We supply survey firms and sensor builders, who fit cameras and instruments of their own to the aircraft we sell. They now ask for a multirotor survey drone with a steadied camera and a rescue parachute.

1. Volume: 120 a year.
2. Size: 1,200 mm between opposite rotor axes, to suit existing transport cradles. Turning propellers stay within a 1.8 m circle. Height at most 700 mm.
3. Take-off mass: at most 11 kg, with camera and battery.
4. Camera: up to 0.6 kg with lens. Body 84 x 63 x 42 mm, lens 60 mm across and 66 mm long, 1/4-20 tripod thread, 12 V supply.
5. View: anywhere from straight down to the horizon, held steady while the aircraft leans up to 25 degrees any way. The camera turns 130 degrees to either side of the nose while the aircraft keeps its heading.
6. Hover: 15 minutes, with a fifth of the charge left. Customers' chargers take six-cell lithium packs, 22.2 V.
7. Any one motor may stop in flight without loss of control.
8. Parachute: works with the main supply dead, and brings the aircraft down at 8 m/s or less. Its opening pulls at five times the aircraft's weight.
9. Landing: survives ten times its own weight, stands on a 20 degree slope facing any way, and keeps 70 mm clear beneath the camera equipment.
10. The payload carrier hangs from two round 12 mm rails, 155 mm apart, and takes 12 V from a four-pin GX12 socket.
11. Outdoor work up to 40 °C, with passing showers.
12. A broken arm can be changed with hand tools, without soldering.

The maker is a light-aircraft and instrument workshop with machining, sheet metal, welding, composites and printing, and with suppliers for castings, mouldings, extrusions, circuit boards, springs and surface treatment.

# The design

**What the brief fixes**

I work with 10 kg at take-off, or 98 N: 6.0 kg bought, with a 0.6 kg camera, 3.4 kg made, and 0.6 kg of screws and leads. The load cases are:

- Hover: 98 / 8 = 12.3 N a rotor, if there are eight.
- Full thrust: about 26 N a rotor, still to be tested. The structure is sized for 32 N.
- Parachute opening: 5 x 98 = 490 N. One leg of the bridle may take it all, so each eye is sized for 500 N.
- Landing: 10 x 98 = 980 N on two legs. Each is sized for 500 N.

**Rotors, and losing one**

| Choice | Taken | Alternative | Why it loses |
|---|---|---|---|
| Rotors | eight, flat | six | With one stopped, level flight without spin forces the opposite rotor to zero thrust. It cannot push down, so one correction is gone |
| Propellers | 16 inch | 18 inch | Neighbouring axes are 459 mm apart; 457 mm discs would leave 2 mm |
| Arm tube | carbon | aluminium, same section | 103 g against 57 g each; 0.37 kg more in all |
| Battery | flat, 35 mm | 65 mm tall | Lowers the gimbal by 30 mm and leaves 53 mm of ground clearance |
| Camera axes | three | two | The aircraft would have to turn to aim the camera |
| Gimbal drive | direct | geared servo | One degree of play moves the picture 1.7 m at 100 m |

With one of eight stopped and its opposite idling, the two others that turn the same way carry 24.5 N each and the four that turn against them 12.3 N. That balances lift and spin, and 24.5 N is within the 26 N expected in standard air. At 40 °C that becomes 26 x 288 / 313 = 23.9 N, so the throttle's limit of 6,800 rpm must rise while a motor is stopped, once the motor's voltage and heat there are worked out. With all eight running it stays, as they then draw the battery plug's full 200 A. The 406 mm discs pass 53 mm apart and sweep 1,606 mm.

At an estimated 4,640 rpm, hovering needs about 0.29 N m a motor: 168 W x 0.85 / 486 rad/s. The motor is rated at 0.45 N m. The 24.5 N after a failure takes twice the hover torque, 0.59 N m, so it serves for landing soon, not for flying on. At 6,800 rpm torque grows with speed squared to 0.63 N m, against a peak of 0.8. The propeller sits directly on the motor, with no reducer.

**A hub that opens without letting go of the arms**

Two 1.9 mm plates, 30 mm apart inside, form the hub. Each 25 x 1 mm arm lies in two split clamps at radii of 89 and 148 mm. The clamp's own screws hold the tube; separate screws hold the top plate. The plate therefore lifts off with every arm still clamped.

At the outer clamp's face the arm sees 32 N x 448.5 mm = 14.4 N m. Its section modulus is 435 mm³, so the stress is 33 MPa.

**Legs that take the landing**

Each leg is one strut, splayed 20 degrees, on a 400 mm skid. Bending at the lower clamp's face is 500 N x 115 mm = 57.5 N m, or 132 MPa in 7075 tube.

The foot stands 160 mm outboard of the leg base. Its 80 N m goes through two cross screws 38 mm apart: 80 / 0.038 + 250 = 2,360 N on the worse one. In double shear that is about 235 MPa on an M3 thread, so these screws must be class 8.8 or better.

A landing on one skid end puts about 500 N x 144 mm = 72 N m through the tee that joins skid and strut. That is 36 MPa in its socket, before any notch. Nylon has about 48 MPa of strength, which leaves too little, so the tee is milled from 6061-T6, which yields at about 240 MPa. The two weigh 0.08 kg more than in nylon.

The skid is weaker. Landed on its tip, it sees 500 N x 175 mm / 166 mm³ = 527 MPa beside the tee, and 7075 yields at about 500. A 1.5 mm wall would bring that to 386 MPa.

**Battery and camera on one carrier**

The tray hangs 48 mm below the hub on the two rails. The pack slides in from the nose between printed channels, up to a foam pad, and one strap holds it. It is 16 Ah: 22.2 V x 16 Ah x 0.8 = 284 Wh usable.

Eight rubber balls carry the gimbal below the tray. Two studs catch it if they tear. Each joint has a frameless motor rated at 0.2 N m, a 20 mm bore output bearing, a sprung rear bearing and a magnetic encoder.

- Roll and pitch: a 0.6 kg camera 10 mm off balance needs 0.06 N m.
- Yaw: about 1.3 kg at 70 mm gives 0.0064 kg m². Reaching 100 degrees/s in 0.2 s also needs 0.06 N m.

Hardened pins stop each joint just past its range, because the harness runs through the hollow shafts without slip rings.

**Parachute above, autopilot beneath it**

The canister needs open sky, so it stands at the hub's centre on a pedestal that also covers the autopilot. Three nylon screws hold the lid and shear when the gas generator fires. The bridle ends at three M5 eyes, on posts that tie both hub plates. At 500 N straight along it, an eye's thread sees 35 MPa; a slanting pull adds bending, which the eye's collar must take. The trigger has its own cell and fall sensor.

**Pieces and how they are made**

| Pieces | Material | Process | What it asks of the shape |
|---|---|---|---|
| Hub, controller and gimbal plates, cheeks, tray | 7075-T6, 1.9 mm | laser cutting | flat, one thickness |
| Motor plates | 6061-T6, 2.66 mm | laser cutting | flat |
| Tube clamps, caps, rail clamps, leg bases | 6061-T6 | milling from flat bar | one profile, holes in a jig |
| Struts, skids; rails | 7075-T6; 6061-T6 tube | sawing | straight, at most one cross hole |
| Gimbal housings and caps; shafts | 6061-T6; 7075-T6 | turning, then milling and drilling | a housing's bearing and motor seats in one chucking |
| Gimbal arms, cradle | 6061-T6 | milling from plate | one outline, 22 mm wide |
| Skid tees | 6061-T6 | milling from bar, from two sides | each outer face open to one side or the other; the cutter's radius stays in the inner corners |
| Battery guide, pedestal, radio cover, aerial clip | PA12 | nylon powder printing | walls of 1.5 mm and up, thinner only at the guide's flared mouth |
| Radio bracket | 5052-H32 | laser and one bend | 3 mm inside radius |
| Canister; lid | 6061-T6; acetal | sawn tube; turning | round |
| Mast feet, cups; masts | 6061-T6; 7075-T6 | turning; sawing | round |

At 120 a year no piece repays a moulding tool. Even the 4,320 tube clamps need only a vice and a drilling jig.

Bought: motors, speed controllers, propellers, carbon tubes, battery, autopilot, radios, parachute and trigger, bearings, frameless motors and connectors.

**Leads**

The battery plug is the main switch. It is rated at 120 A, 200 A briefly, against 1,350 / 22.2 = 61 A in a hover. A lasting climb and full throttle draw all of both ratings, so measure its heat in a climb at 40 °C, and fit a larger plug if it runs too hot. A board between the hub plates feeds eight plugged arm sockets, two separately fused 5 V supplies for the autopilot and a fused 12 V supply for the payload. This board and the three in the gimbal's joints are varnished after soldering, with their sockets masked. Supply leads run inside the arms to a 40 A controller under each motor.

**Building and mending**

1. Dress the bottom plate with rail clamps, leg bases, posts and lower clamp halves.
2. Build each arm complete but for its propeller, lay all eight in on a flat jig that sets the thrust axes upright, and close their caps.
3. Fit and plug the power board, then the top plate.
4. Add the legs, then the carrier with its gimbal, sliding the rails through their clamps.
5. Fit the parachute, radios, masts and propellers; the battery goes in last.

To change an arm, unplug the battery and the parachute's firing lead, take off the pedestal with its canister, lift the top plate, pull the arm's plugs and open two caps. The new arm's motor is set level with the hub before the caps are tightened.

**Check against the brief**

| Target | Verdict |
|---|---|
| 120 a year | met; no piece needs a mould or die of its own |
| Size | met: 1,200 mm, 1,606 mm swept, 630 mm high |
| 11 kg | to be tested; 10 kg estimated |
| Camera | met: tripod slot, 12 V from the gyro module, and 0.2 N m holds 0.6 kg up to 34 mm off balance |
| View | angles met: 35 degrees past straight down, 30 above level, roll 30 and yaw 150 each way; steadiness to be tested; a clear view missed, as the legs stand in it to the side, and the propellers when the aircraft leans 25 degrees toward a level view |
| 15 minute hover | missed on the estimate: 284 Wh / 1,350 W = 12.6 minutes; to be tested |
| One motor stopped | not shown at 40 °C: up to 24.5 N needed, 23.9 N expected; to be tested with a higher throttle limit, and above the motor's lasting torque |
| Parachute | independent firing met; strength at opening to be tested; descent to be tested: 7.1 m/s for 4 m² at a drag coefficient of 0.8 |
| Landing | clearance met, 83 mm under the video aerial; slope met, about 27 degrees fore and aft; strength missed at a skid's tip, to be tested with the thicker wall |
| Rails and socket | met: 12 mm rails 155 mm apart, 12 V on a four-pin GX12 |
| Heat and showers | to be tested; boards are varnished, but motors are open |
| Arm change | met: hex keys and a screwdriver; supply and throttle leads unplug |

**Trade-offs and open points**

- Hover time falls short. The 1,150 W reckoned at 9 kg rises by 17 per cent at 10 kg, to 1,350 W; a cautious estimate of 1.8 kW gives under 10 minutes. The pack must hold 20 Ah in its present size and 1.95 kg, and still give the 200 A of full throttle, at a higher price: 355 Wh / 1,350 W = 15.8 minutes. At 1.8 kW even that lasts only 11.8 minutes, so the timed hover decides.
- The printed pedestal must stand the gas generator's brief 600 N. Test it before flight.
- There is no hatch: 51 fasteners, the pedestal's included, come out before the top plate lifts.
- The battery shares the payload carrier, so a customer's own carrier must hold one too.
- A strut stands in view when the camera looks level to the side, and a skid when it looks about 35 degrees down. Propellers do so when the aircraft leans far toward a level view. Would the buyer accept that, or pay for legs that fold up in flight? Those would clear only the struts and skids, and must drop by themselves when the main supply dies, or the parachute sets the aircraft down on its camera.
- The steel near each encoder may leave it 34 to 39 mT, too little for one that needs 40 mT. The joint boards therefore carry one that works from 30 mT. The margin is small, so measure the first joint.
- The motors' supply has no fuse, so a crushed lead can start a fire. One beside the pack would let a single shorted controller stop all eight motors, so the handbook instead has the pack taken out after every hard landing, and the leads checked before it goes back in. The hazard stays open until a fuse for each arm, which would stop one motor only, and a guard for the pack's own leads are worked out.

**Still to do**

The model below has neither the 20 Ah pack, the thicker skids nor legs that clear the view. All six points hold up its release, as do the tests named above.

1. Give the skids 1.5 mm walls and drop-test one end.
2. Find the pack and time a hover with it.
3. Try the encoder in one joint.
4. Get the buyer's answer on the view.
5. Work out the higher throttle limit for flight with one motor stopped, and test it.
6. Work out the arms' fuses and the guard for the pack's leads.

design.py (build123d, millimetres) builds the pieces and their assembly, and ends with product, the parts list, where each made piece names the folder of its shop programs. Its other words: bodies: what moves as one, the first standing still; joins: how the copies of a body hold; joints: a tree, each at 0 in the pose drawn; cables: drawn only; order: each copy with the way it comes from, and how far; show: about six seconds of the product at work; yearly: how many are made in a year; spec: the ratings, loads, sizes and flows of such a product; drives: what moves each axis; tools: tool points with their payload; balances: it walks, flies, swims or balances. Part 1 of 3:

FILE: design.py
"""Survey octocopter, 1,200 mm, with rescue parachute and three-axis camera gimbal. The nose is +x."""

import math

from build123d import *


# Fasteners
PITCH = {2: 0.4, 2.5: 0.45, 3: 0.5, 4: 0.7, 5: 0.8}
CLEAR = {2: 2.4, 2.5: 2.9, 3: 3.4, 4: 4.5, 5: 5.5}
CAP_HEAD = {2: (3.8, 1.5), 2.5: (4.5, 2), 3: (5.5, 2.5), 4: (7, 3)}  # ISO 4762: head, key
BUTTON_HEAD = {3: (5.7, 1.65, 2), 5: (9.5, 2.75, 3)}  # ISO 7380: head, height, key
LOCK_NUT = (5.5, 2.4, 4)  # ISO 10511 M3: across flats, thread, height
STANDOFF = {3: (5.5, 10), 5: (8, 12)}  # across flats, thread in each end
SPACER = (6, 3.2)  # outside, bore
WASHER = (11, 3.7, 0.8)  # ISO 7093 M3.5: outside, hole, thickness
TAPPING_D, TAPPING_L, TAPPING_PILOT = 2.9, 13, 2.3
CLINCH_HOLE, STUD_HOLE = 4.2, 3  # M3 self-clinching nuts and studs, in the hardened grade that 7075 sheet needs
TIE = (2.5, 1)  # cable tie: width, thickness
GLUE_GAP, SLIP = 0.03, 0.03  # on the diameter: for retaining compound, and for a ring that slides

# Arms
ARMS, FIRST_ARM = 8, -22.5
ARM_Z, MOTOR_R = 424, 600
TUBE_D, TUBE_WALL = 25, 1
GROMMET_D, GROMMET_BORE, GROMMET_LIP, GROMMET_L = 28, 20.6, 1.5, 6
SHEET, MOTOR_SHEET = 1.9, 2.66  # the frame's plates, and those under the motors
CLAMP_W, CLAMP_H, CLAMP_T, CLAMP_GAP, CLAMP_SCREWS = 40, 15, 7, 1, 33  # its height is from the bore's axis
CROWN_W, CROWN_SCREWS, SHOULDER_H, SHOULDER_R = 24, 18, 12.5, 1.6  # of a clamp's cap
HUB_STATIONS, MOUNT_STATIONS = (89, 148), (554, 569)
ARM_ROOT = HUB_STATIONS[0] - CLAMP_T / 2  # the tube ends flush with its end clamps, where the grommets' lips stop it
ARM_L = MOUNT_STATIONS[1] - HUB_STATIONS[0] + CLAMP_T
SKIN = CLAMP_H + SHEET  # from a tube's axis to the outside of its plates
MOUNT_START, MOUNT_END, MOUNT_W, MOUNT_D, MOUNT_POST = 549, 638, 42, 54, 632
LEAD_SLOT_X, LEAD_SLOT = 23, (15, 7)  # motor leads, outboard of the motor's axis
ESC_X, ESC_SIZE, BULLET, BULLET_PITCH = 597, (32, 25, 12), (3.5, 6), 6  # the phases plug into bullet sockets

# Rotor motor, a 5010 outrunner
MOTOR_D, MOTOR_H, MOTOR_FOOT_D, MOTOR_FOOT_T, MOTOR_HOLES = 57, 27, 49, 4, 25  # four M3 on a 25 mm circle
STATOR_D, STATOR_STACK, STATOR_Z, STATOR_BORE = 50, 10, 12.5, 15
MOTOR_SHAFT, MOTOR_SEAT_D, MOTOR_BEARING, MOTOR_BEARING_Z = 4, 18, (4, 11, 4), (0.5, 16.5)

# Propeller, 16 x 5.5 inch; 4 mm bore and two M3 holes 12 mm apart
PROP_HUB_D, PROP_HUB_T, PROP_HOLES, PROP_PLATE_D, PROP_PLATE_T = 22, 6, 12, 20, 1.9
PROP_BORE, BLADE_EDGE, BLADE_CAMBER = MOTOR_SHAFT + 0.1, 0.7, 0.035
BLADE = [  # radius, chord in plan, its middle ahead of the axis, thickness, angle
    (8.5, 13, 0, 4.4, 0), (20, 18, 0, 4.4, 10), (35, 27, -0.5, 4, 20), (50, 37, -1.5, 3.6, 22), (65, 42, -2, 3.3, 19),
    (80, 43, -2, 3, 15.5), (95, 42, -2, 2.8, 13), (110, 40, -1.5, 2.6, 11.5), (125, 37, -1, 2.4, 10), (140, 34, -0.5, 2.2, 9),
    (154, 31, 0, 2, 8), (167, 27, 0, 1.8, 7.5), (180, 23, 0, 1.6, 7), (192, 18, -0.5, 1.4, 6.5), (203, 10, -2, 1.2, 6)]
PARKED = [150, 117, 60, 93, 51, 75, 78, 52]

# Hub
HUB_D = 320
HUB_TOP, HUB_UNDER = ARM_Z + SKIN, ARM_Z - SKIN
ARM_SLOT_R, ARM_SLOT = 116.5, (40, 18)
WINDOW = [(98, 17), (138, 34)]  # between two arms: radius, half width
LEAD_WINDOW, LEAD_WINDOW_X = (24, 28, 6), 64.5  # length, width, corner; the power socket passes it as the top plate is lifted
HUB_VENT = 84
PDB_FLATS, PDB_T, PDB_LIFT, PDB_HOLES = 132, 1.6, 10, 124  # power distribution board
PDB_ARM_R, PDB_THROTTLE, PDB_BATTERY_PAD = 50, (53, 14.5), (60, 5.5)
PDB_AUTOPILOT_Y, PDB_SUPPLY_X, PDB_GIMBAL_X = 34, 6.5, -61
XT60, XT60_NOSE, XT60_PITCH, XT60_PIN, XT60_BACK, XT60_PLUG_L = (10, 15.6, 8.4), (7.5, 13.2, 6), 7.2, 2.7, 2, 16  # each arm's supply plug
PAYLOAD_X, GX_THREAD, GX_FRONT, GX_BACK, GX_PLUG_END = -138, 12, 9.5, 10, 35  # the gimbal's GX12 connector
PLUG_X, PLUG_SIZE, PLUG_HOLES, PLUG_PIN = 102, (22, 22, 11), 11, 5
PLUG_GRIP = 0.04  # by which a plug's halves are sprung against each other

# Legs
SKID_Y, SKID_D, SKID_L, SPLAY = 285, 16, 400, 20
SLEEVE_D, SLEEVE_BORE, SLEEVE_L, CROSS_HOLE = 32, 15.5, 112, 3.2  # the foam is stretched onto the skid
STRUT_START, STRUT_L, STRUT_STATIONS = 12, 380, (340, 382)
TEE_D, TEE_H, TEE_BAR_D, TEE_BAR_L, TEE_PLAY, TEE_BOSS = 32, 46, 23, 50, 0.1, 12.5
STRUT_BOLT, STRUT_BOSS = 20, 17.5  # the cross bolt that keeps the skid from turning on its strut
LUG_W, LUG_OUT, LUG_SLIT = 11, 19, 1.5  # pinch lugs of the skid tees and the aerial clip
BASE_Y, BASE_L, BASE_H = 125, 62, 14  # leg base
BASE_HOLES, BASE_CROSS = (18, 50), 38
CLIP_AT, CLIP_TURN, CLIP_D, CLIP_H, CLIP_OUT, CLIP_BAR_L = 188, 45, 30, 14, 20, 46
DIPOLE_D, DIPOLE_L = 7, 100

# Rails, tray and battery
RAIL_D, RAIL_L, RAIL_SPAN = 12, 186, 155
HANGER_W, HANGER_H, HANGER_TIP, HANGER_T, HANGER_SLIT, HANGER_HOLES, HANGER_PINCH = 18, 24, 15, 7, 1.6, 10, 10.5
HANGERS, TRAY_HANGERS, HANGER_THREAD = (155, RAIL_SPAN), (170, RAIL_SPAN), 9
HANGER_BORE, HANGER_LEAD = RAIL_D + 0.1, 0.5
RAIL_Z = HUB_UNDER - HANGER_H
TRAY, TRAY_TOP = (184, 176), RAIL_Z - HANGER_H
BATTERY, BATTERY_LEAD_Z, PAD = (210, 124, 35), 29, (100, 26, 3)  # a flat pack, built to order, and the foam that it stops on
GUIDE_WALL, GUIDE_FLOOR, GUIDE_LIP, GUIDE_PLAY, GUIDE_SWELL = 2, 3, 10, 0.5, 3.5  # a pack swells by a tenth as it ages
GUIDE_POST, GUIDE_SCREWS = (8, 6), (112, 134)
STRAP_Z, STRAP_W, STRAP_T = 16, 20, 1.2

# On the top plate
CAN_D, CAN_WALL, CAN_L, CAN_HOLE = 90, 1.5, 128, 3.2
PEDESTAL_H, PEDESTAL_WALL, SPIGOT_H, EAR_R, EAR_T, EAR_ANGLES = 55, 2, 10, 51, 5, (60, 120, 240, 300)
DECK_T, DECK_RIBS, DECK_RIB, PEDESTAL_FOOT = 3, 4, (2.5, 14), 5  # the canister's floor takes the gas generator's thrust
HOOD_W, HOOD_H, HOOD_WALL = 35, 14, 1.6  # keeps rain and dropped screws out of the battery leads' window
LID_D, LID_T, LID_SPIGOT, LID_WALL = 94, 6, 8, 6.5
RISER_ANGLE, RISER_SLOT, RISER_Z, RISER_LOOP = 35, 7, 64, 84
EYE_R, EYE_ANGLES, EYE_L = 86, (90, 225, 315), 12  # the bridle's three eyes, on posts between the hub plates
CHUTE_D, CHUTE_L = CAN_D - 2 * CAN_WALL - 0.1, CAN_L - SPIGOT_H - LID_SPIGOT  # packed to fill the canister
AUTOPILOT, AUTOPILOT_PAD = (50, 38, 15), (44, 34, 3)
BRACKET_X, BRACKET_T, BRACKET_W, BRACKET_FOOT, BRACKET_H, BRACKET_BEND = -96, 1.9, 24, 32, 82, 3
BRACKET_CORNER, BRACKET_FEET, COVER_SCREWS, COVER_Z = 3, (10, 25), (10, 28), 46
TAB_T, TAB_SCREWS, TAB_DROP = 3, 34, 7  # the radio cover's front is screwed to the pedestal
COVER_ROWS, COVER_WALL = [(0, 46, 50), (56, 46, 50), (104, 30, 34)], 1.6  # height, length, width; the front stays upright
RADIO, SMA_D, SMA_PITCH = (12, 26, 70), 6.35, 0.706  # SMA socket, 1/4-36
MAST_X, MAST_SPAN, TAIL = -178, 70, (58, 98)
MAST_D, MAST_L, FOOT_D, FOOT_NECK, FOOT_H, FOOT_BORE, FOOT_THREAD = 6, 116, 20, 11, 40, 16, 10
MAST_SEAT = MAST_D + 0.1
CUP_D, CUP_T, CUP_H, CUP_BORE, PUCK_D, PUCK_H = 36, 2, 14, 10, 52, 13
MODULE = (38, 26, 11)  # receiver, arming unit and parachute trigger

# Gimbal
GIMBAL_X, GIMBAL_Z, GIMBAL_HEADING, GIMBAL_TILT = 4, 190, -90, 30
DAMPERS, DAMPER_CIRCLE, DAMPER_HOLE, DAMPER_GAP, GIMBAL_PLATE_D = 8, 72, 8, 14, 88
GIMBAL_PLATE_Z = TRAY_TOP - 2 * SHEET - DAMPER_GAP
CATCH_CIRCLE, CATCH_HOLE, CATCH_L = 74, 9, 20  # two studs hang free through the plate, and catch it if the balls tear
JOINT_D, JOINT_L, JOINT_WAIST_D, JOINT_WAIST = 58, 36, 53, (12, 23)
CAP_T, CAP_SPIGOT, CAP_BOSS_D, CAP_H, CAP_FLOOR, CAP_SCREWS, CAP_THREAD = 3, 1.5, 38, 7, 1.5, 54, 6
CAP_WINDOW_Y, CAP_WINDOW, LINK_HOLES, BOARD_HOLES = 19.5, (16, 7), (28, 12), 32
HOUSING_FRONT, WINDING_ROOM = 34.5, 48.4
FRAMELESS_D, FRAMELESS_GAP_D, FRAMELESS_BORE, FRAMELESS_STACK, FRAMELESS_Z, END_TURNS = 50, 35, 26, 8, 16.5, 4
FRONT_BEARING, FRONT_BEARING_Z = (20, 27, 4), 29.5  # 6704
REAR_BEARING, WAVE_H = (10, 19, 5), 1  # 6800; its outer ring slides in the cap, where a wave washer preloads it
MAGNET, MAGNET_Z = (12, 20, 5), 9
SHAFT_BORE, PILOT_D, PILOT_L, OUTPUT_HOLES, OUTPUT_THREAD, COLLAR_D = 6.5, 9, 2, 14.5, 7, 29
MAGNET_GAP = 0.65  # all round the turning magnet, in the joint board's bore
BOARD_D, BOARD_BORE, BOARD_T, PHASE_PAD_R, PHASE_ANGLES = 48, MAGNET[1] + 2 * MAGNET_GAP, 1.6, 22.3, (127.5, 135, 142.5)
INSULATOR_D, INSULATOR_T = 42, 0.5
BOARD_Z = CAP_H + INSULATOR_T
PIN_D, PIN_HOLE, PIN_L, PIN_R, PIN_DEPTH, PIN_ANGLES = 2.5, 2.48, 10, 26.5, 6, (30, 65, 150, 210)
PAST_NADIR, ABOVE_LEVEL = 35, 30  # the camera looks straight down however the aircraft leans
LINK_W, LINK_T, LINK_TAIL = 22, 6, 12
CAMERA_AHEAD, ROLL_BACK, PITCH_BACK = 28, 68, 58  # from the yaw axis to the pitch axis and to two joints' backs; these balance yaw and roll
YAW_DROP = GIMBAL_PLATE_Z - JOINT_L - GIMBAL_Z
YAW_KNEE, YAW_WEB, YAW_FOOT, YAW_TIE, ROLL_KNEE, ROLL_WEB = 44, 17, 66, 72, 15, 14
CAMERA, CAMERA_GAP, CAMERA_FRONT, LENS_D, LENS_L = (84, 63, 42), 8, 9, 60, 66
CRADLE_L, CRADLE_TAIL, TRIPOD_D, TRIPOD_PITCH, TRIPOD_SLOT = 78, 22, 6.35, 1.27, (30, 6.6)  # 1/4-20 tripod screw
LENS_X, LENS_THREAD, LENS_SPIGOT = -10, 42, 5  # M42 x 1 lens mount
HARNESS_D, BUSH_L = 3, 4
CONTROLLER_D, CONTROLLER_H, CONTROLLER_AT, CONTROLLER_HOLES = 50, 34, (56, -6), ((40, -3), (61, -24))
VIDEO = (22, 10, 32)

ON_FLOOR = (Align.CENTER, Align.CENTER, Align.MIN)
HANGING = (Align.CENTER, Align.CENTER, Align.MAX)


def polar(radius, angle):
    return radius * math.cos(math.radians(angle)), radius * math.sin(math.radians(angle))


def corners(span):
    return [(sx * span[0] / 2, sy * span[1] / 2) for sx in (1, -1) for sy in (1, -1)]


def ring_of(circle, count=4, start=45):
    return [polar(circle / 2, start + 360 * k / count) for k in range(count)]


def radial(radius, angle, z):
    """A place on a round wall, its z pointing outward."""
    return Rot(0, 0, angle) * Pos(radius, 0, z) * Rot(0, 90, 0)


def bore(d, depth):
    """A hole down from each current location."""
    Cylinder(d / 2, depth, align=HANGING, mode=Mode.SUBTRACT)


def tapped(d, depth):
    """A blind thread, drilled four pitches deeper."""
    bore(d, depth)
    bore(d - PITCH[d], depth + 4 * PITCH[d])


def turned(profile):
    """The half section (radius, z) of a round piece."""
    with BuildSketch(Plane.XZ) as half:
        with BuildLine():
            Polyline(*profile, close=True)
        make_face()
    return half.sketch


def tube(outside, inside, length):
    with BuildPart() as piece:
        with BuildSketch():
            Circle(outside / 2)
            Circle(inside / 2, mode=Mode.SUBTRACT)
        extrude(amount=length)
    return piece.part


def block(size, radius):
    with BuildPart() as piece:
        with BuildSketch():
            RectangleRounded(size[0], size[1], radius)
        extrude(amount=size[2])
    return piece.part


ARM_ANGLES = [FIRST_ARM + 360 * k / ARMS for k in range(ARMS)]
CLAMP_Y, CROWN_Y = (CLAMP_SCREWS / 2, -CLAMP_SCREWS / 2), (CROWN_SCREWS / 2, -CROWN_SCREWS / 2)
LEG_HOLES = [(x, side * BASE_Y + y) for side in (1, -1) for x, y in corners(BASE_HOLES)]
PLUG_SCREWS = [(PLUG_X - PLUG_SIZE[0] / 2 + side * PLUG_HOLES / 2, 0) for side in (1, -1)]
MASTS = [(MAST_X, side * MAST_SPAN / 2) for side in (1, -1)]
EAR_HOLES = [polar(EAR_R, a) for a in EAR_ANGLES]
EYE_HOLES = [polar(EYE_R, a) for a in EYE_ANGLES]
THROTTLE_SIDE = [1 if k % 2 else -1 for k in range(ARMS)]  # of each arm's supply socket
CATCH_HOLES = [(GIMBAL_X + x, y) for x, y in ring_of(CATCH_CIRCLE, 2)]
YAW_CLOCK = PIN_ANGLES[0]  # the yaw joint is turned so that its stop pin stands toward the nose


# ---------------------------------------------------------------- hub


def hub_outline(clamp_holes, tail=False):
    """What both hub plates share: rim, holes for clamps, legs and riser eyes, and slots along the arms."""
    with BuildSketch() as outline:
        Circle(HUB_D / 2)
        if tail:
            with Locations((MAST_X - FOOT_D / 2 - 4 + TAIL[0] / 2, 0)):
                RectangleRounded(*TAIL, 13)
            fillet([v for v in outline.vertices() if abs(math.hypot(v.X, v.Y) - HUB_D / 2) < 0.01 and v.X < 0], 5)
        with PolarLocations(0, ARMS, FIRST_ARM):
            with Locations(*[(r, y) for r in HUB_STATIONS for y in clamp_holes]):
                Circle(CLEAR[3] / 2, mode=Mode.SUBTRACT)
            with Locations((ARM_SLOT_R, 0)):
                SlotOverall(*ARM_SLOT, mode=Mode.SUBTRACT)
        with Locations(*LEG_HOLES):
            Circle(CLEAR[3] / 2, mode=Mode.SUBTRACT)
        with Locations(*EYE_HOLES):
            Circle(CLEAR[5] / 2, mode=Mode.SUBTRACT)
    return outline.sketch


def make_top_plate():
    (r0, w0), (r1, w1) = WINDOW
    with BuildSketch() as window:
        Polygon((r0, -w0), (r1, -w1), (r1, w1), (r0, w0), align=None)
        fillet(window.vertices(), 8)
    with BuildPart() as plate:
        with BuildSketch():
            add(hub_outline(CROWN_Y, tail=True))
            with PolarLocations(0, 4, 45):
                add(window.sketch, mode=Mode.SUBTRACT)
            with Locations((LEAD_WINDOW_X, 0)):
                RectangleRounded(*LEAD_WINDOW, mode=Mode.SUBTRACT)
            with Locations((0, PDB_AUTOPILOT_Y), (0, -PDB_AUTOPILOT_Y)):
                SlotOverall(26, 12, mode=Mode.SUBTRACT)  # autopilot's leads
            with Locations(*[(BRACKET_X + x, 0) for x in BRACKET_FEET]):
                Circle(CLEAR[3] / 2, mode=Mode.SUBTRACT)
            with Locations(*MASTS):
                Circle(CLEAR[4] / 2, mode=Mode.SUBTRACT)
            with Locations(*EAR_HOLES, *PLUG_SCREWS):
                Circle(CLINCH_HOLE / 2, mode=Mode.SUBTRACT)
        extrude(amount=SHEET)
    return plate.part


def make_bottom_plate():
    with BuildPart() as plate:
        with BuildSketch():
            add(hub_outline(CLAMP_Y))
            Circle(HUB_VENT / 2, mode=Mode.SUBTRACT)
            with Locations((PAYLOAD_X, 0)):
                Circle(GX_THREAD / 2 + 0.1, mode=Mode.SUBTRACT)
            with PolarLocations(136, 4, 45):
                SlotOverall(56, 20, rotation=90, mode=Mode.SUBTRACT)
            with Locations(*hanger_holes(HANGERS), *ring_of(PDB_HOLES)):
                Circle(CLEAR[3] / 2, mode=Mode.SUBTRACT)
        extrude(amount=SHEET)
    return plate.part


def grommet_layers(sheet, lip=1, wall=1.1):
    """Lip, neck, lip and opening: how far each stands outside the plate's hole, where it starts, and its height."""
    return (lip, -lip, lip, Mode.ADD), (0, 0, sheet, Mode.ADD), (lip, sheet, lip, Mode.ADD), (-wall, -lip, sheet + 2 * lip, Mode.SUBTRACT)


def make_window_grommet():
    length, width, corner = LEAD_WINDOW
    with BuildPart() as grommet:
        for grow, start, height, mode in grommet_layers(SHEET):
            with BuildSketch(Plane.XY.offset(start)):
                RectangleRounded(length + 2 * grow, width + 2 * grow, corner + grow)
            extrude(amount=height, mode=mode)
    return grommet.part


def clamp_half_outline():
    with BuildSketch() as outline:
        with Locations((0, CLAMP_H)):
            Rectangle(CLAMP_W, CLAMP_H - CLAMP_GAP / 2, align=(Align.CENTER, Align.MAX))
        chamfer(outline.vertices().group_by(Axis.Y)[-1], 1)
        Circle(TUBE_D / 2, mode=Mode.SUBTRACT)
        chamfer([v for v in outline.vertices().group_by(Axis.Y)[0] if abs(v.X) < TUBE_D / 2], 0.5)  # leads the tube in
    return outline.sketch


def make_tube_clamp():
    """The half that is screwed to the lower plate first. The tube lies along x, in its open seat; the same threads take the cap's screws."""
    with BuildPart() as half:
        with BuildSketch(Plane.YZ):
            add(clamp_half_outline())
        extrude(amount=CLAMP_T / 2, both=True)
        with Locations(*[(0, y, CLAMP_H) for y in CLAMP_Y]):
            bore(3, CLAMP_H)
    return half.part


def make_clamp_cap():
    """Two screws on its shoulders draw it onto the tube. The upper plate is screwed to its crown, and comes off with the tube still clamped."""
    with BuildPart() as cap:
        with BuildSketch(Plane.YZ):
            add(clamp_half_outline())
            with Locations(*[(side * (CROWN_W + CLAMP_H) / 2, SHOULDER_H + CLAMP_H / 2) for side in (1, -1)]):
                RectangleRounded(CLAMP_H, CLAMP_H, SHOULDER_R, mode=Mode.SUBTRACT)
        extrude(amount=CLAMP_T / 2, both=True)
        with Locations(*[(0, y, CLAMP_H) for y in CLAMP_Y]):
            bore(CLEAR[3], CLAMP_H)
        with Locations(*[(0, y, CLAMP_H) for y in CROWN_Y]):
            bore(3, CLAMP_H)
    return cap.part


def make_power_board():
    with BuildPart() as board:
        with BuildSketch():
            RegularPolygon(PDB_FLATS / 2, ARMS, major_radius=False)
            with Locations(*ring_of(PDB_HOLES)):
                Circle(1.6, mode=Mode.SUBTRACT)
            with GridLocations(0, 2 * PDB_BATTERY_PAD[1], 1, 2), Locations((PDB_BATTERY_PAD[0], 0)):
                Circle(2.2, mode=Mode.SUBTRACT)  # battery leads
            with PolarLocations(PDB_ARM_R, ARMS, FIRST_ARM), GridLocations(0, XT60_PITCH, 1, 2):
                Circle(XT60_PIN / 2, mode=Mode.SUBTRACT)  # arm sockets
        extrude(amount=PDB_T)
    return board.part


def xt60_nose(over=0.0):
    """Two corners are cut off, so that it mates one way round only."""
    with BuildSketch(Plane.YZ.offset(XT60[0] - XT60_BACK)) as nose:
        with Locations((0, XT60[2] / 2)):
            Rectangle(XT60_NOSE[1] + over, XT60_NOSE[2] + over)
        chamfer(nose.vertices().group_by(Axis.X)[0], 2)
    return nose.sketch


def make_arm_socket():
    """Lies on the power board, with its origin between its pins, and faces the arm along x."""
    with BuildPart() as socket:
        with Locations((XT60[0] / 2 - XT60_BACK, 0, 0)):
            add(block(XT60, 0.8))
        extrude(xt60_nose(PLUG_GRIP), amount=XT60_NOSE[0], dir=(1, 0, 0))
        with GridLocations(0, XT60_PITCH, 1, 2):
            Cylinder(XT60_PIN / 2 - 0.05, PDB_T + 1.5, align=HANGING)
    return socket.part


def make_arm_plug():
    """On the speed controller's supply leads; small enough to pass through the arm."""
    with BuildPart() as plug:
        with Locations((XT60[0] - XT60_BACK + XT60_PLUG_L / 2, 0, XT60[2] / 2)):
            Box(XT60_PLUG_L, XT60[1], XT60[2] - 0.4)
        fillet(plug.edges().filter_by(Axis.X), 1)
        extrude(xt60_nose(), amount=XT60_NOSE[0] + 0.5, dir=(1, 0, 0), mode=Mode.SUBTRACT)
    return plug.part


def make_payload_socket():
    """Its flange lies on z = 0, inside the hub; its thread points out along z."""
    r = GX_THREAD / 2
    with BuildPart() as socket:
        revolve(turned([(0, -GX_BACK), (3.2, -GX_BACK), (3.2, -6.5), (r, -6.5), (r, -2), (7.5, -2), (7.5, 0), (r, 0), (r, GX_FRONT - 0.4), (r - 0.4, GX_FRONT),
                        (4.8, GX_FRONT), (4.8, 1), (0, 1)]), Axis.Z)
    return socket.part


def make_payload_nut():
    with BuildPart() as nut:
        with BuildSketch():
            RegularPolygon(7, 6, major_radius=False)
            Circle(GX_THREAD / 2, mode=Mode.SUBTRACT)
        extrude(amount=2)
    return nut.part


def make_payload_plug():
    """Drawn as it sits in its socket, with its locking ring and cable clamp."""
    r = GX_THREAD / 2
    with BuildPart() as plug:
        revolve(turned([(0, 1), (4.65, 1), (4.65, GX_FRONT), (r, GX_FRONT), (r, 4.5), (7.5, 4.5), (7.5, 13), (6.5, 13), (6.5, 24), (4.5, 27), (4.5, GX_PLUG_END),
                        (0, GX_PLUG_END)]), Axis.Z)
        with Locations((0, 0, GX_PLUG_END - 3.5)):
            Box(13, 5, 5)
    return plug.part


# ---------------------------------------------------------------- arms and rotors


def make_arm_tube():
    return tube(TUBE_D, TUBE_D - 2 * TUBE_WALL, ARM_L)


def make_arm_grommet():
    with BuildPart() as grommet:
        Cylinder(GROMMET_D / 2, GROMMET_LIP, align=ON_FLOOR)
        Cylinder(TUBE_D / 2 - TUBE_WALL + 0.25, GROMMET_L, align=HANGING)
        with Locations((0, 0, GROMMET_LIP)):
            bore(GROMMET_BORE, GROMMET_LIP + GROMMET_L)
        fillet(grommet.edges().group_by(Axis.Z)[-1], 0.8)
    return grommet.part


def mount_outline(clamp_holes):
    """Both plates of a motor mount, about the motor's axis."""
    with BuildSketch() as outline:
        with Locations(((MOUNT_START + MOUNT_END) / 2 - MOTOR_R, 0)):
            RectangleRounded(MOUNT_END - MOUNT_START, MOUNT_W, 5)
        with Locations(*[(r - MOTOR_R, y) for r in MOUNT_STATIONS for y in clamp_holes], *[(MOUNT_POST - MOTOR_R, y) for y in CLAMP_Y]):
            Circle(CLEAR[3] / 2, mode=Mode.SUBTRACT)
    return outline.sketch


def make_motor_plate():
    with BuildPart() as plate:
        with BuildSketch() as outline:
            add(mount_outline(CROWN_Y))
            Circle(MOUNT_D / 2)
            fillet([v for v in outline.vertices() if abs(abs(v.Y) - MOUNT_W / 2) < 0.01 and abs(v.X) < MOUNT_D / 2], 15)
            Circle(5.5, mode=Mode.SUBTRACT)  # clears the shaft's clip
            with Locations(*ring_of(MOTOR_HOLES)):
                Circle(CLEAR[3] / 2, mode=Mode.SUBTRACT)
            with Locations((LEAD_SLOT_X, 0)):
                SlotOverall(*LEAD_SLOT, rotation=90, mode=Mode.SUBTRACT)
        extrude(amount=MOTOR_SHEET)
    return plate.part


def make_lead_grommet():
    with BuildPart() as grommet:
        for grow, start, height, mode in grommet_layers(MOTOR_SHEET):
            with BuildSketch(Plane.XY.offset(start)):
                SlotOverall(LEAD_SLOT[0] + 2 * grow, LEAD_SLOT[1] + 2 * grow, rotation=90)
            extrude(amount=height, mode=mode)
    return grommet.part


def make_controller_plate():
    with BuildPart() as plate:
        with BuildSketch():
            add(mount_outline(CLAMP_Y))
            with Locations((LEAD_SLOT_X + 1, 0), (sum(MOUNT_STATIONS) / 2 - MOTOR_R, 0)):
                SlotOverall(20, 8, rotation=90, mode=Mode.SUBTRACT)  # air and drain slots
        extrude(amount=SHEET)
    return plate.part


def make_speed_controller():
    length, width, height = ESC_SIZE
    with BuildPart() as case:
        add(block(ESC_SIZE, 2))
        with Locations((0, 0, height)):
            with GridLocations(0, 3.5, 1, 6):
                Box(length, 2, 3, align=HANGING, mode=Mode.SUBTRACT)  # fins
        with Locations(Plane.YZ.offset(length / 2)):
            with Locations(*[(k * BULLET_PITCH, height / 2) for k in (-1, 0, 1)]):
                bore(*BULLET)
    return case.part


def make_motor_base():
    _, seat, width = MOTOR_BEARING
    with BuildPart() as base:
        with BuildSketch():
            Circle(MOTOR_FOOT_D / 2)
            with PolarLocations(MOTOR_FOOT_D / 2, 4):
                Circle(9, mode=Mode.SUBTRACT)  # open between the four feet
            with Locations(*ring_of(MOTOR_HOLES)):
                Circle(1.5, mode=Mode.SUBTRACT)
        extrude(amount=MOTOR_FOOT_T)
        top = MOTOR_BEARING_Z[1] + width
        Cylinder(STATOR_BORE / 2, top, align=ON_FLOOR)
        with Locations((0, 0, top)):
            bore(seat - 2, top)
            bore(seat, width)
        Cylinder(seat / 2, MOTOR_BEARING_Z[0] + width, align=ON_FLOOR, mode=Mode.SUBTRACT)
    return base.part


def make_motor_windings():
    with BuildPart() as stator:
        with Locations((0, 0, STATOR_Z)):
            Cylinder(STATOR_D / 2, STATOR_STACK)  # the teeth's tips
            Cylinder(STATOR_D / 2 - 1.5, STATOR_STACK + 6)  # the coils stand out above and below
            Cylinder(STATOR_BORE / 2, MOTOR_H, mode=Mode.SUBTRACT)
            with PolarLocations(STATOR_D * 0.42, 12, 15):
                Box(STATOR_D * 0.3, 2, MOTOR_H, mode=Mode.SUBTRACT)  # between twelve coils
    return stator.part


def make_motor_bell():
    r, seat, shaft, roof = MOTOR_D / 2, MOTOR_SEAT_D / 2, MOTOR_SHAFT / 2 - 0.02, MOTOR_H - 5.5
    with BuildPart() as bell:
        revolve(turned([(0, -1), (3.5, -1), (3.5, 0.4), (shaft, 0.4), (shaft, roof - 0.9), (3, roof - 0.9), (3, roof), (r - 1.3, roof),
                        (r - 1.3, MOTOR_FOOT_T + 0.5), (r, MOTOR_FOOT_T + 0.5), (r, roof + 0.5), (r - 2, roof + 2), (seat, roof + 3.5), (seat, MOTOR_H),
                        (shaft, MOTOR_H), (shaft, MOTOR_H + 8), (0, MOTOR_H + 8)]), Axis.Z)
        with Locations((0, 0, STATOR_Z)):
            with PolarLocations(STATOR_D / 2 + 1.4, 14):
                Box(2.2, 9, STATOR_STACK + 2)  # fourteen magnets
        with Locations((0, 0, MOTOR_H)):
            with PolarLocations(18, 6, 30):
                bore(12, 6)  # air windows between six spokes
            with PolarLocations(PROP_HOLES / 2, 2):
                bore(3, 5)
    return bell.part


def make_motor_bearing():
    return tube(MOTOR_BEARING[1], MOTOR_BEARING[0], MOTOR_BEARING[2])


def camber(row, y, hand):
    """Height of a blade's middle surface at y. Hand 1 turns anticlockwise from above, leading edge toward +y."""
    _, chord, ahead, _, angle = row
    along = hand * y - ahead
    return PROP_HUB_T / 2 + along * math.tan(math.radians(angle)) + BLADE_CAMBER * min(angle / 6, 1) * (chord / 4 - along**2 / chord) * 2


def blade_section(row, hand):
    radius, chord, ahead, thick, _ = row
    back, face = [], []
    for k in range(9):
        s = k / 8 * (0.25 + 0.75 * k / 8)  # 0 at the leading edge
        y = hand * (ahead + chord * (0.5 - s))
        half = (BLADE_EDGE + (thick - BLADE_EDGE) * 2.6 * math.sqrt(s) * (1 - s)) / 2
        back.append((radius, y, camber(row, y, hand) + half))
        face.append((radius, y, camber(row, y, hand) - half))
    steps = list(range(9))
    return Face(Wire([Edge.make_spline(back, parameters=steps), Edge.make_line(back[-1], face[-1]),
                      Edge.make_spline(face[::-1], parameters=steps), Edge.make_line(face[0], back[0])]))


def propeller(hand):
    with BuildPart() as blade:
        loft([blade_section(row, hand) for row in BLADE])
    with BuildPart() as prop:
        Cylinder(PROP_HUB_D / 2, PROP_HUB_T, align=ON_FLOOR, rotation=(0, 0, 90))
        with PolarLocations(0, 2):
            add(blade.part)
        with Locations((0, 0, PROP_HUB_T)):
            bore(PROP_BORE, PROP_HUB_T)
            with PolarLocations(PROP_HOLES / 2, 2):
                bore(CLEAR[3], PROP_HUB_T)
    return prop.part


def make_propeller_ccw():
    return propeller(1)


def make_propeller_cw():
    return propeller(-1)


def make_hub_washer():
    with BuildPart() as plate:
        Cylinder(PROP_PLATE_D / 2, PROP_PLATE_T, align=ON_FLOOR)
        with Locations((0, 0, PROP_PLATE_T)):
            bore(MOTOR_SHAFT + 0.2, PROP_PLATE_T)
            with PolarLocations(PROP_HOLES / 2, 2):
                bore(CLEAR[3], PROP_PLATE_T)
    return plate.part


# ---------------------------------------------------------------- legs


def on_strut(along, out):
    """(y, z) of a point beside the strut, from the middle of the leg base's top."""
    sin, cos = math.sin(math.radians(SPLAY)), math.cos(math.radians(SPLAY))
    return SKID_Y - along * sin + out * cos - BASE_Y, SLEEVE_D / 2 + along * cos + out * sin - HUB_UNDER


def make_leg_base():
    with BuildPart() as base:
        with BuildSketch():
            RectangleRounded(2 * CLAMP_H, BASE_L, 3)
            RectangleRounded(22, BASE_CROSS - 10, 4, mode=Mode.SUBTRACT)
        extrude(amount=-BASE_H)
        with Locations(*corners(BASE_HOLES)):
            bore(CLEAR[3], BASE_H)
        with Locations(Plane.YZ.offset(CLAMP_H)):
            with Locations((BASE_CROSS / 2, -BASE_H / 2), (-BASE_CROSS / 2, -BASE_H / 2)):
                bore(CLEAR[3], 2 * CLAMP_H)
    return base.part


def make_leg_cheek():
    """It has holes for both halves of the clamps, and so fits either side."""
    edge, low = CLAMP_W / 2 + 2, STRUT_STATIONS[0] - 9
    with BuildPart() as cheek:
        with BuildSketch() as outline:
            Polygon((-BASE_L / 2, -0.5), (-BASE_L / 2, -BASE_H), on_strut(low, -edge), on_strut(low, edge),
                    (on_strut(STRUT_STATIONS[1] + 25, edge)[0], -0.5), align=None)
            fillet(outline.vertices(), 4)
            with Locations((BASE_CROSS / 2, -BASE_H / 2), (-BASE_CROSS / 2, -BASE_H / 2), *[on_strut(s, y) for s in STRUT_STATIONS for y in CLAMP_Y + CROWN_Y]):
                Circle(CLEAR[3] / 2, mode=Mode.SUBTRACT)
            with Locations(on_strut(sum(STRUT_STATIONS) / 2, 0)):
                Circle(9, mode=Mode.SUBTRACT)
        extrude(amount=SHEET)
    return cheek.part


def make_strut():
    with BuildPart() as strut:
        add(tube(TUBE_D, TUBE_D - 2 * TUBE_WALL, STRUT_L))
        with Locations((0, 0, STRUT_BOLT - STRUT_START)):
            Cylinder(CROSS_HOLE / 2, TUBE_D + 2, rotation=(90, 0, 0), mode=Mode.SUBTRACT)
    return strut.part


def make_skid():
    with BuildPart() as skid:
        add(tube(SKID_D, SKID_D - 2 * TUBE_WALL, SKID_L))
        with Locations((0, 0, SKID_L / 2)):
            Cylinder(CROSS_HOLE / 2, SKID_D + 2, rotation=(90, 0, 0), mode=Mode.SUBTRACT)
    return skid.part


def make_sleeve():
    return tube(SLEEVE_D, SLEEVE_BORE, SLEEVE_L)


def make_skid_plug():
    inside = SKID_D / 2 - TUBE_WALL
    with BuildPart() as plug:
        Cylinder(SKID_D / 2, 3, align=ON_FLOOR)
        fillet(plug.edges().group_by(Axis.Z)[-1], 1.2)
        Cylinder(inside - 1.2, 11, align=HANGING)
        with Locations(*[(0, 0, -2.4 * k - 2) for k in range(4)]):
            Cylinder(inside + 0.2, 0.9)  # ribs, which bend over in the tube
        bore(2 * inside - 4.8, 11)
    return plug.part


def make_tee():
    """The strut's socket stands along z, the skid passes along x. Milled from both sides along y; the cutter's radius stays in the inner corners."""
    r, pinch = TEE_D / 2, TEE_H - 7
    with BuildPart() as tee:
        revolve(turned([(0, -4), (10, -4), (11, 4), (r, 11), (r, TEE_H - 1), (r - 1, TEE_H), (0, TEE_H)]), Axis.Z)
        Cylinder(TEE_BAR_D / 2, TEE_BAR_L, rotation=(0, 90, 0))
        Cylinder(4, 2 * TEE_BOSS, rotation=(90, 0, 0))
        with Locations((0, 0, STRUT_BOLT)):
            Cylinder(4, 2 * STRUT_BOSS, rotation=(90, 0, 0))
        with BuildSketch(Plane.XZ):
            with Locations((LUG_OUT - 2, pinch)):
                RectangleRounded(13, 11, 3)
        extrude(amount=LUG_W / 2, both=True)
        with Locations((0, 0, TEE_H)):
            CounterSinkHole((TUBE_D + TEE_PLAY) / 2, TUBE_D / 2 + 0.7, TEE_H - STRUT_START, 90)
            Box(2 * TEE_D, LUG_SLIT, 26, align=(Align.MIN, Align.CENTER, Align.MAX), mode=Mode.SUBTRACT)
        Cylinder((SKID_D + 2 * TEE_PLAY) / 2, TEE_BAR_L, rotation=(0, 90, 0), mode=Mode.SUBTRACT)
        with Locations((0, 0, 0), (0, 0, STRUT_BOLT), (LUG_OUT, 0, pinch)):
            Cylinder(CLEAR[3] / 2, 2 * STRUT_BOSS, rotation=(90, 0, 0), mode=Mode.SUBTRACT)
    return tee.part


def make_aerial_clip():
    with BuildPart() as clip:
        Cylinder(CLIP_D / 2, CLIP_H)
        with Locations((0, -CLIP_OUT, 0)):
            Cylinder(DIPOLE_D / 2 + 2, CLIP_BAR_L, rotation=(0, 90, 0))
        with Locations((0, 4 - CLIP_OUT, 0)):
            Box(14, 8, 9)
        with BuildSketch(Plane.YZ):
            with Locations((LUG_OUT - 2, 0)):
                RectangleRounded(13, 11, 3)
        extrude(amount=LUG_W / 2, both=True)
        Cylinder((TUBE_D + TEE_PLAY) / 2, CLIP_H, mode=Mode.SUBTRACT)
        Box(LUG_SLIT, CLIP_D, CLIP_H, align=(Align.CENTER, Align.MIN, Align.CENTER), mode=Mode.SUBTRACT)
        with Locations((0, LUG_OUT, 0)):
            Cylinder(CLEAR[3] / 2, LUG_W, rotation=(0, 90, 0), mode=Mode.SUBTRACT)
        with Locations((0, -CLIP_OUT, 0)):
            Cylinder(DIPOLE_D / 2 + TEE_PLAY, CLIP_BAR_L, rotation=(0, 90, 0), mode=Mode.SUBTRACT)
            Cylinder(1.5, CLIP_H, align=ON_FLOOR, mode=Mode.SUBTRACT)  # coaxial lead
    return clip.part


def make_dipole():
    with BuildPart() as dipole:
        Cylinder(DIPOLE_D / 2, DIPOLE_L)
        fillet(dipole.edges().filter_by(GeomType.CIRCLE), 2.5)
    return dipole.part


# ---------------------------------------------------------------- rails, tray and battery


def hanger_holes(span):
    return [(x, y + side * HANGER_HOLES / 2) for x, y in corners(span) for side in (1, -1)]


def make_rail():
    return tube(RAIL_D, RAIL_D - 2 * TUBE_WALL, RAIL_L)


def rail_clamp_outline():
    with BuildSketch() as outline:
        with Locations((0, (HANGER_H - HANGER_TIP) / 2)):
            Rectangle(HANGER_W, HANGER_H + HANGER_TIP)
        chamfer(outline.vertices(), 1)
    return outline.sketch


def make_rail_clamp():
    """The rail lies along x. Four hang from the hub; four, turned over, carry the tray. Each is lined up on a gauge rod as it is screwed on."""
    with BuildPart() as clamp:
        with BuildSketch(Plane.YZ):
            add(rail_clamp_outline())
            Rectangle(HANGER_SLIT, HANGER_TIP, align=(Align.CENTER, Align.MAX), mode=Mode.SUBTRACT)
        extrude(amount=HANGER_T / 2, both=True)
        with Locations(radial(HANGER_T / 2, 0, 0), radial(HANGER_T / 2, 180, 0)):
            CounterSinkHole(HANGER_BORE / 2, HANGER_BORE / 2 + HANGER_LEAD, HANGER_T, 90)
        with Locations((0, HANGER_HOLES / 2, HANGER_H), (0, -HANGER_HOLES / 2, HANGER_H)):
            tapped(3, HANGER_THREAD)
        with Locations(Location((0, HANGER_W / 2, -HANGER_PINCH), (-90, 0, 0))):
            bore(3, HANGER_W)
            bore(CLEAR[3], HANGER_W / 2)
    return clamp.part


def make_tray():
    with BuildPart() as tray:
        with BuildSketch():
            RectangleRounded(*TRAY, 6)
            with Locations(*hanger_holes(TRAY_HANGERS), *corners(GUIDE_SCREWS)):
                Circle(CLEAR[3] / 2, mode=Mode.SUBTRACT)
            with Locations((0, 64), (0, -64)):
                RectangleRounded(80, 28, 8, mode=Mode.SUBTRACT)
            with Locations((GIMBAL_X, 0)):
                Circle(25, mode=Mode.SUBTRACT)
                with Locations(*ring_of(DAMPER_CIRCLE, DAMPERS, FIRST_ARM)):
                    Circle(DAMPER_HOLE / 2, mode=Mode.SUBTRACT)
            with Locations(*CATCH_HOLES):
                Circle(STUD_HOLE / 2, mode=Mode.SUBTRACT)  # the studs lie flush under the battery
        extrude(amount=SHEET)
    return tray.part


BAY_W, BAY_H, BAY_BACK = BATTERY[1] + 2 * GUIDE_PLAY, BATTERY[2] + GUIDE_SWELL, -BATTERY[0] / 2 - PAD[2]
POSTS_X, POSTS_W = BATTERY[0] / 2 + STRAP_T + GUIDE_POST[0] / 2, BAY_W + 2 * GUIDE_POST[1]


def make_battery_guide():
    """Two channels and a rear stop. The pack slides in from the nose, and one strap across its face holds it against the stop."""
    height, middle, mouth, tail = GUIDE_FLOOR + BAY_H + GUIDE_WALL, GUIDE_FLOOR + BAY_H / 2, POSTS_X + GUIDE_POST[0] / 2, BAY_BACK - GUIDE_WALL
    with BuildPart() as guide:
        with BuildSketch():
            with Locations(((tail + POSTS_X) / 2, 0)):
                RectangleRounded(POSTS_X - tail, BAY_W + 2 * GUIDE_WALL, 2)
            with Locations((POSTS_X, 0)):
                RectangleRounded(GUIDE_POST[0], POSTS_W, 1.5)
        extrude(amount=height)
        with Locations(*corners(GUIDE_SCREWS)):
            Cylinder(4, TAPPING_L + 1.5, align=ON_FLOOR)
        for x, wider, higher in ((BAY_BACK, 0, 0), (mouth - 6, 0, 0), (mouth, 8, 2)):  # the mouth is flared
            with BuildSketch(Plane.YZ.offset(x)):
                with Locations((0, middle)):
                    Rectangle(BAY_W + wider, BAY_H + higher)
        loft(ruled=True, mode=Mode.SUBTRACT)
        with BuildSketch():
            with Locations((BAY_BACK + GUIDE_LIP + BATTERY[0], 0)):
                RectangleRounded(2 * BATTERY[0], BAY_W - 2 * GUIDE_LIP, 8)
        extrude(amount=height, mode=Mode.SUBTRACT)
        with BuildSketch(Plane.XZ):
            with Locations((0, middle + 4)), GridLocations(62, 0, 3, 1):
                RectangleRounded(54, 18, 6)  # air for the cells
            with Locations((BATTERY[0] / 2 + STRAP_T, STRAP_Z)):
                Rectangle(4, STRAP_W + 2, align=(Align.MAX, Align.CENTER))
        extrude(amount=POSTS_W, both=True, mode=Mode.SUBTRACT)
        with Locations(*[Pos(x, y) * Rot(180, 0, 0) for x, y in corners(GUIDE_SCREWS)]):
            bore(TAPPING_PILOT, TAPPING_L)
    return guide.part


def make_battery_pad():
    return block(PAD, 4)


def make_battery():
    with BuildPart() as pack:
        Box(*BATTERY, align=ON_FLOOR)
        fillet(pack.edges().filter_by(Axis.X), 3)
    return pack.part


def band(length, width, corner, thick, height):
    """A closed strap or tie round a rectangle."""
    with BuildPart() as loop:
        with BuildSketch():
            RectangleRounded(length + 2 * thick, width + 2 * thick, corner + thick)
            RectangleRounded(length, width, corner, mode=Mode.SUBTRACT)
        extrude(amount=height / 2, both=True)
    return loop.part


def make_strap():
    return band(GUIDE_POST[0], POSTS_W, 1.5, STRAP_T, STRAP_W)


def make_power_socket():
    with BuildPart() as socket:
        add(block(PLUG_SIZE, 1.5))
        with Locations((PLUG_HOLES / 2, 0, PLUG_SIZE[2]), (-PLUG_HOLES / 2, 0, PLUG_SIZE[2])):
            bore(3.2, PLUG_SIZE[2])
        with Locations(Plane.YZ.offset(PLUG_SIZE[0] / 2)):
            with Locations(*[(side * PDB_BATTERY_PAD[1], PLUG_SIZE[2] / 2) for side in (1, -1)]):
                Cylinder((PLUG_PIN + PLUG_GRIP) / 2, 11, align=ON_FLOOR)
    return socket.part


def make_power_plug():
    """The battery's half: its live contacts lie deep in the bores."""
    with BuildPart() as plug:
        add(block(PLUG_SIZE, 1.5))
        with Locations((0, 0, PLUG_SIZE[2])):
            with GridLocations(4, 0, 4, 1):
                Box(1.5, PLUG_SIZE[1], 0.8, align=HANGING, mode=Mode.SUBTRACT)  # grip
        with Locations(Plane.YZ.offset(-PLUG_SIZE[0] / 2)):
            with Locations(*[(side * PDB_BATTERY_PAD[1], PLUG_SIZE[2] / 2) for side in (1, -1)]):
                Cylinder(PLUG_PIN / 2, 12, align=ON_FLOOR, mode=Mode.SUBTRACT)
    return plug.part


# ---------------------------------------------------------------- on the top plate

CAN_SCREW_ANGLES, SHEAR_ANGLES = range(45, 360, 90), range(60, 360, 120)  # from the riser's slot
COVER_FRONT, COVER_H, TAB_Y = COVER_ROWS[0][1], COVER_ROWS[-1][0], (TAB_SCREWS / 2, -TAB_SCREWS / 2)
AERIAL_X = COVER_FRONT - COVER_ROWS[-1][1] / 2


def make_pedestal():
    """Covers the autopilot and carries the canister."""
    r, deck, hood = CAN_D / 2, PEDESTAL_H - DECK_T, PLUG_X - PLUG_SIZE[0] - 0.5
    spigot, top = r - CAN_WALL - TEE_PLAY, PEDESTAL_H + SPIGOT_H
    with BuildPart() as pedestal:
        revolve(turned([(r - PEDESTAL_FOOT, 0), (r, 0), (r, PEDESTAL_H), (spigot, PEDESTAL_H), (spigot, top - 1), (spigot - 1, top), (spigot - 2.5, top),
                        (spigot - 2.5, PEDESTAL_H), (0, PEDESTAL_H), (0, deck), (r - 6, deck), (r - PEDESTAL_WALL, deck - 4),
                        (r - PEDESTAL_WALL, 3 * EAR_T), (r - PEDESTAL_FOOT, EAR_T)]), Axis.Z)
        with Locations((0, 0, deck)), PolarLocations(0, DECK_RIBS, 0, 180):
            Box(CAN_D - PEDESTAL_WALL, *DECK_RIB, align=HANGING)
        for wall, inside, mode in ((0, r - 1, Mode.ADD), (HOOD_WALL, r, Mode.SUBTRACT)):
            with BuildSketch():
                with Locations((hood / 2, 0)):
                    RectangleRounded(hood - 2 * wall, HOOD_W - 2 * wall, 4 - wall)
                Circle(inside, mode=Mode.SUBTRACT)
            extrude(amount=HOOD_H - wall, mode=mode)
        with Locations((hood, 0, 0)):
            Box(4 * HOOD_WALL, PLUG_SIZE[1] - 2, PLUG_SIZE[2] - 1, align=ON_FLOOR, mode=Mode.SUBTRACT)  # the power socket shuts this end
        with Locations(*[Rot(0, 0, RISER_ANGLE + a) * Pos(spigot - 7.5, 0, PEDESTAL_H) for a in CAN_SCREW_ANGLES]):
            Box(12, 8, SPIGOT_H, align=ON_FLOOR)  # screw bosses
        with Locations(*[Location((BRACKET_X + COVER_FRONT, y, COVER_Z - TAB_DROP), (0, -90, 0)) for y in TAB_Y]):
            with Locations((4, 0, 0)):
                Box(16, 8, TAPPING_L, align=HANGING)  # lugs for the radio cover
            bore(TAPPING_PILOT, TAPPING_L - 1.5)
        with BuildSketch():
            with Locations(*[Rot(0, 0, a) * Pos(EAR_R - 4, 0) for a in EAR_ANGLES]):
                SlotOverall(20, 12)
            Circle(r - 1, mode=Mode.SUBTRACT)
            with Locations(*EAR_HOLES):
                Circle(CLEAR[3] / 2, mode=Mode.SUBTRACT)
        extrude(amount=EAR_T)
        with Locations(*[radial(r, RISER_ANGLE + a, PEDESTAL_H + SPIGOT_H / 2) for a in CAN_SCREW_ANGLES]):
            bore(TAPPING_PILOT, TAPPING_L + 3)
        with BuildSketch(Plane.YZ):
            RectangleRounded(36, 26, 4)
        extrude(amount=-CAN_D, mode=Mode.SUBTRACT)  # leads to the masts and the radio
        with BuildSketch(Plane(radial(r + 1, 45, 0)), Plane(radial(r + 1, 135, 0))):
            SlotOverall(20, 8)  # arches for the leads of the receiver and the parachute trigger, clear of the ears
        extrude(amount=-PEDESTAL_FOOT - 2, mode=Mode.SUBTRACT)
    return pedestal.part


def make_canister():
    with BuildPart() as can:
        add(tube(CAN_D, CAN_D - 2 * CAN_WALL, CAN_L))
        with Locations(*[radial(CAN_D / 2 + 1, a, SPIGOT_H / 2) for a in CAN_SCREW_ANGLES]):
            bore(CAN_HOLE, 5)
        with Locations(*[radial(CAN_D / 2 + 1, a, CAN_L - LID_SPIGOT / 2) for a in SHEAR_ANGLES]):
            bore(CLEAR[2.5], 5)
        with BuildSketch(Plane(radial(CAN_D / 2 - 4, 0, CAN_L))):
            SlotCenterToCenter(2 * (CAN_L - RISER_Z), RISER_SLOT)  # the bridle and the firing lead slide down it with the pack
        extrude(amount=5, mode=Mode.SUBTRACT)
    return can.part


def lid_profile():
    r, spigot = LID_D / 2, CAN_D / 2 - CAN_WALL - 0.2
    return [(0, LID_T), (r - 1.5, LID_T), (r, LID_T - 1.5), (r, 0), (spigot, 0), (spigot, 1 - LID_SPIGOT), (spigot - 1, -LID_SPIGOT),
            (spigot - LID_WALL, -LID_SPIGOT), (spigot - LID_WALL, LID_T - 2.5), (0, LID_T - 2.5)]


def make_lid():
    """Held by three nylon screws, which shear when the parachute is fired."""
    with BuildPart() as lid:
        revolve(turned(lid_profile()), Axis.Z)
        with Locations(*[radial(CAN_D / 2, a, -LID_SPIGOT / 2) for a in SHEAR_ANGLES]):
            bore(2.5, LID_WALL + 4)
    return lid.part


def make_parachute():
    with BuildPart() as pack:
        Cylinder(CHUTE_D / 2, CHUTE_L, align=ON_FLOOR)
        fillet(pack.edges().group_by(Axis.Z)[-1], 2)
        Cylinder(14, SPIGOT_H, align=HANGING)  # gas generator; it stands on the pedestal's ribbed deck and fills a bag under the canopy
    return pack.part

def make_riser_eye():
    with BuildPart() as eye:
        revolve(turned([*shank(5, EYE_L), (6, 0), (6, 2), (1.5, 4), (0, 4)]), Axis.Z)
        with Locations(Location((0, 0, 12.5), (0, 90, 0))):
            Torus(8.5, 2.2)
    return eye.part


def make_autopilot():
    with BuildPart() as case:
        add(block(AUTOPILOT, 4))
        chamfer(case.edges().group_by(Axis.Z)[-1], 1.5)
    return case.part


def make_autopilot_pad():
    return block(AUTOPILOT_PAD, 4)


def make_module():
    with BuildPart() as case:
        add(block(MODULE, 3))
        chamfer(case.edges().group_by(Axis.Z)[-1], 1.5)
    return case.part


def make_arming_unit():
    with BuildPart() as unit:
        add(make_module())
        with Locations((7, 0, MODULE[2])):
            Cylinder(4.5, 2.5, align=ON_FLOOR)  # arming button
        with Locations((-8, 0, MODULE[2])):
            bore(3, 2)  # buzzer's port
    return unit.part


def make_radio_bracket():
    """The upright's inner face lies on x = 0, the foot points to +x."""
    with BuildPart() as bracket:
        with BuildSketch(Plane.XZ) as section:
            Polygon((-BRACKET_T, 0), (BRACKET_FOOT, 0), (BRACKET_FOOT, BRACKET_T), (0, BRACKET_T), (0, BRACKET_H), (-BRACKET_T, BRACKET_H), align=None)
            fillet(section.vertices().sort_by_distance((0, BRACKET_T, 0))[0], BRACKET_BEND)
            fillet(section.vertices().sort_by_distance((-BRACKET_T, 0, 0))[0], BRACKET_BEND + BRACKET_T)
        extrude(amount=BRACKET_W / 2, both=True)
        fillet(bracket.edges().filter_by(Axis.Z).group_by(Axis.X)[-1] + bracket.edges().filter_by(Axis.X).group_by(Axis.Z)[-1], BRACKET_CORNER)
        with Locations(*[(x, 0, BRACKET_T) for x in BRACKET_FEET]):
            bore(CLEAR[3], BRACKET_T)
        with Locations(*[radial(0, 0, COVER_Z + z) for z in COVER_SCREWS]):
            bore(CLEAR[3], BRACKET_T)
    return bracket.part


def make_radio_cover():
    with BuildPart() as cover:
        for wall, mode in ((0, Mode.ADD), (COVER_WALL, Mode.SUBTRACT)):
            for z, length, width in COVER_ROWS:
                with BuildSketch(Plane.XY.offset(min(z, COVER_H - wall))):
                    with Locations((COVER_FRONT - length / 2, 0)):
                        RectangleRounded(length - 2 * wall, width - 2 * wall, 10 - wall)
            loft(ruled=True, mode=mode)
        with Locations(*[radial(TAPPING_L, 0, z) for z in COVER_SCREWS]):
            Cylinder(3.5, TAPPING_L - 1, align=HANGING)
            bore(TAPPING_PILOT, TAPPING_L)
        half, foot = TAB_SCREWS / 2 + 5, -TAB_DROP - 6
        with BuildSketch(Plane.YZ.offset(COVER_FRONT)):
            Polygon((-half, foot), (half, foot), (half, -3), (half - 9, 8), (9 - half, 8), (-half, -3), align=None)
            with Locations(*[(y, -TAB_DROP) for y in TAB_Y]):
                Circle(CLEAR[3] / 2, mode=Mode.SUBTRACT)
        extrude(amount=-TAB_T)
        with Locations((AERIAL_X, 0, COVER_H)):
            bore(SMA_D + 0.35, COVER_WALL)
    return cover.part


def make_radio():
    with BuildPart() as radio:
        Box(*RADIO, align=HANGING)
        fillet(radio.edges().filter_by(Axis.Z), 2)
        Cylinder(SMA_D / 2, COVER_WALL + 6, align=ON_FLOOR)
    return radio.part


def make_stub_aerial():
    with BuildPart() as aerial:
        revolve(turned([(SMA_D / 2, 0), (5, 0), (5, 9), (4, 11), (3.2, 31), (2, 33), (0, 33), (0, 7), (SMA_D / 2, 7)]), Axis.Z)
    return aerial.part


def foot_profile():
    return [(0, 0), (FOOT_D / 2, 0), (FOOT_D / 2, 4), (FOOT_NECK / 2, 22), (FOOT_NECK / 2, FOOT_H - 1), (FOOT_NECK / 2 - 1, FOOT_H), (0, FOOT_H)]


def make_mast_foot():
    with BuildPart() as foot:
        revolve(turned(foot_profile()), Axis.Z)
        with Locations((0, 0, FOOT_H)):
            bore(MAST_SEAT, FOOT_BORE)
        with Locations(Rot(180, 0, 0)):
            tapped(4, FOOT_THREAD)
    return foot.part


def make_mast():
    with BuildPart() as mast:
        Cylinder(MAST_D / 2, MAST_L, align=ON_FLOOR)
    return mast.part


def cup_profile():
    return [(0, 0), (FOOT_NECK / 2 - 1, 0), (FOOT_NECK / 2, 1), (FOOT_NECK / 2, CUP_H - CUP_T - 3), (CUP_D / 2, CUP_H - CUP_T), (CUP_D / 2, CUP_H), (0, CUP_H)]


def make_mast_cup():
    with BuildPart() as cup:
        revolve(turned(cup_profile()), Axis.Z)
        with Locations(Rot(180, 0, 0)):
            bore(MAST_SEAT, CUP_BORE)
    return cup.part


def make_satellite_receiver():
    with BuildPart() as puck:
        Cylinder(PUCK_D / 2, PUCK_H, align=ON_FLOOR)
        fillet(puck.edges().group_by(Axis.Z)[-1], 6)
        chamfer(puck.edges().group_by(Axis.Z)[0], 2)
    return puck.part


# ---------------------------------------------------------------- gimbal
# A joint is drawn along z, from its cap's back to its output face; the link that carries it runs along x.


def make_damper():
    neck, top = DAMPER_HOLE / 2, DAMPER_GAP + SHEET
    with BuildPart() as damper:
        with BuildSketch(Plane.XZ):
            with BuildLine():
                Polyline((5.5, 0), (neck, 0), (neck, -SHEET), (5.5, -SHEET), (neck, -SHEET - 2), (2.5, -SHEET - 2), (2.5, top + 2),
                         (neck, top + 2), (5.5, top), (neck, top), (neck, DAMPER_GAP), (5.5, DAMPER_GAP))
                ThreePointArc((5.5, DAMPER_GAP), (8, DAMPER_GAP / 2), (5.5, 0))
            make_face()
        revolve(axis=Axis.Z)
    return damper.part


def make_gimbal_plate():
    with BuildPart() as plate:
        with BuildSketch():
            Circle(GIMBAL_PLATE_D / 2)
            Circle(PILOT_D / 2, mode=Mode.SUBTRACT)
            with Locations(*ring_of(DAMPER_CIRCLE, DAMPERS, FIRST_ARM)):
                Circle(DAMPER_HOLE / 2, mode=Mode.SUBTRACT)
            with Locations(*ring_of(CATCH_CIRCLE, 2)):
                Circle(CATCH_HOLE / 2, mode=Mode.SUBTRACT)
            with Locations(Rot(0, 0, YAW_CLOCK)):
                with Locations(*corners(LINK_HOLES)):
                    Circle(CLEAR[3] / 2, mode=Mode.SUBTRACT)
                with Locations(*ring_of(CAP_SCREWS)):
                    Circle(2.5, mode=Mode.SUBTRACT)  # the cap screws' heads
                with Locations((0, CAP_WINDOW_Y), (0, -CAP_WINDOW_Y)):
                    RectangleRounded(CAP_WINDOW[0] + 5, CAP_WINDOW[1] + 7, 5, mode=Mode.SUBTRACT)  # well clear of the harness
        extrude(amount=SHEET)
    return plate.part
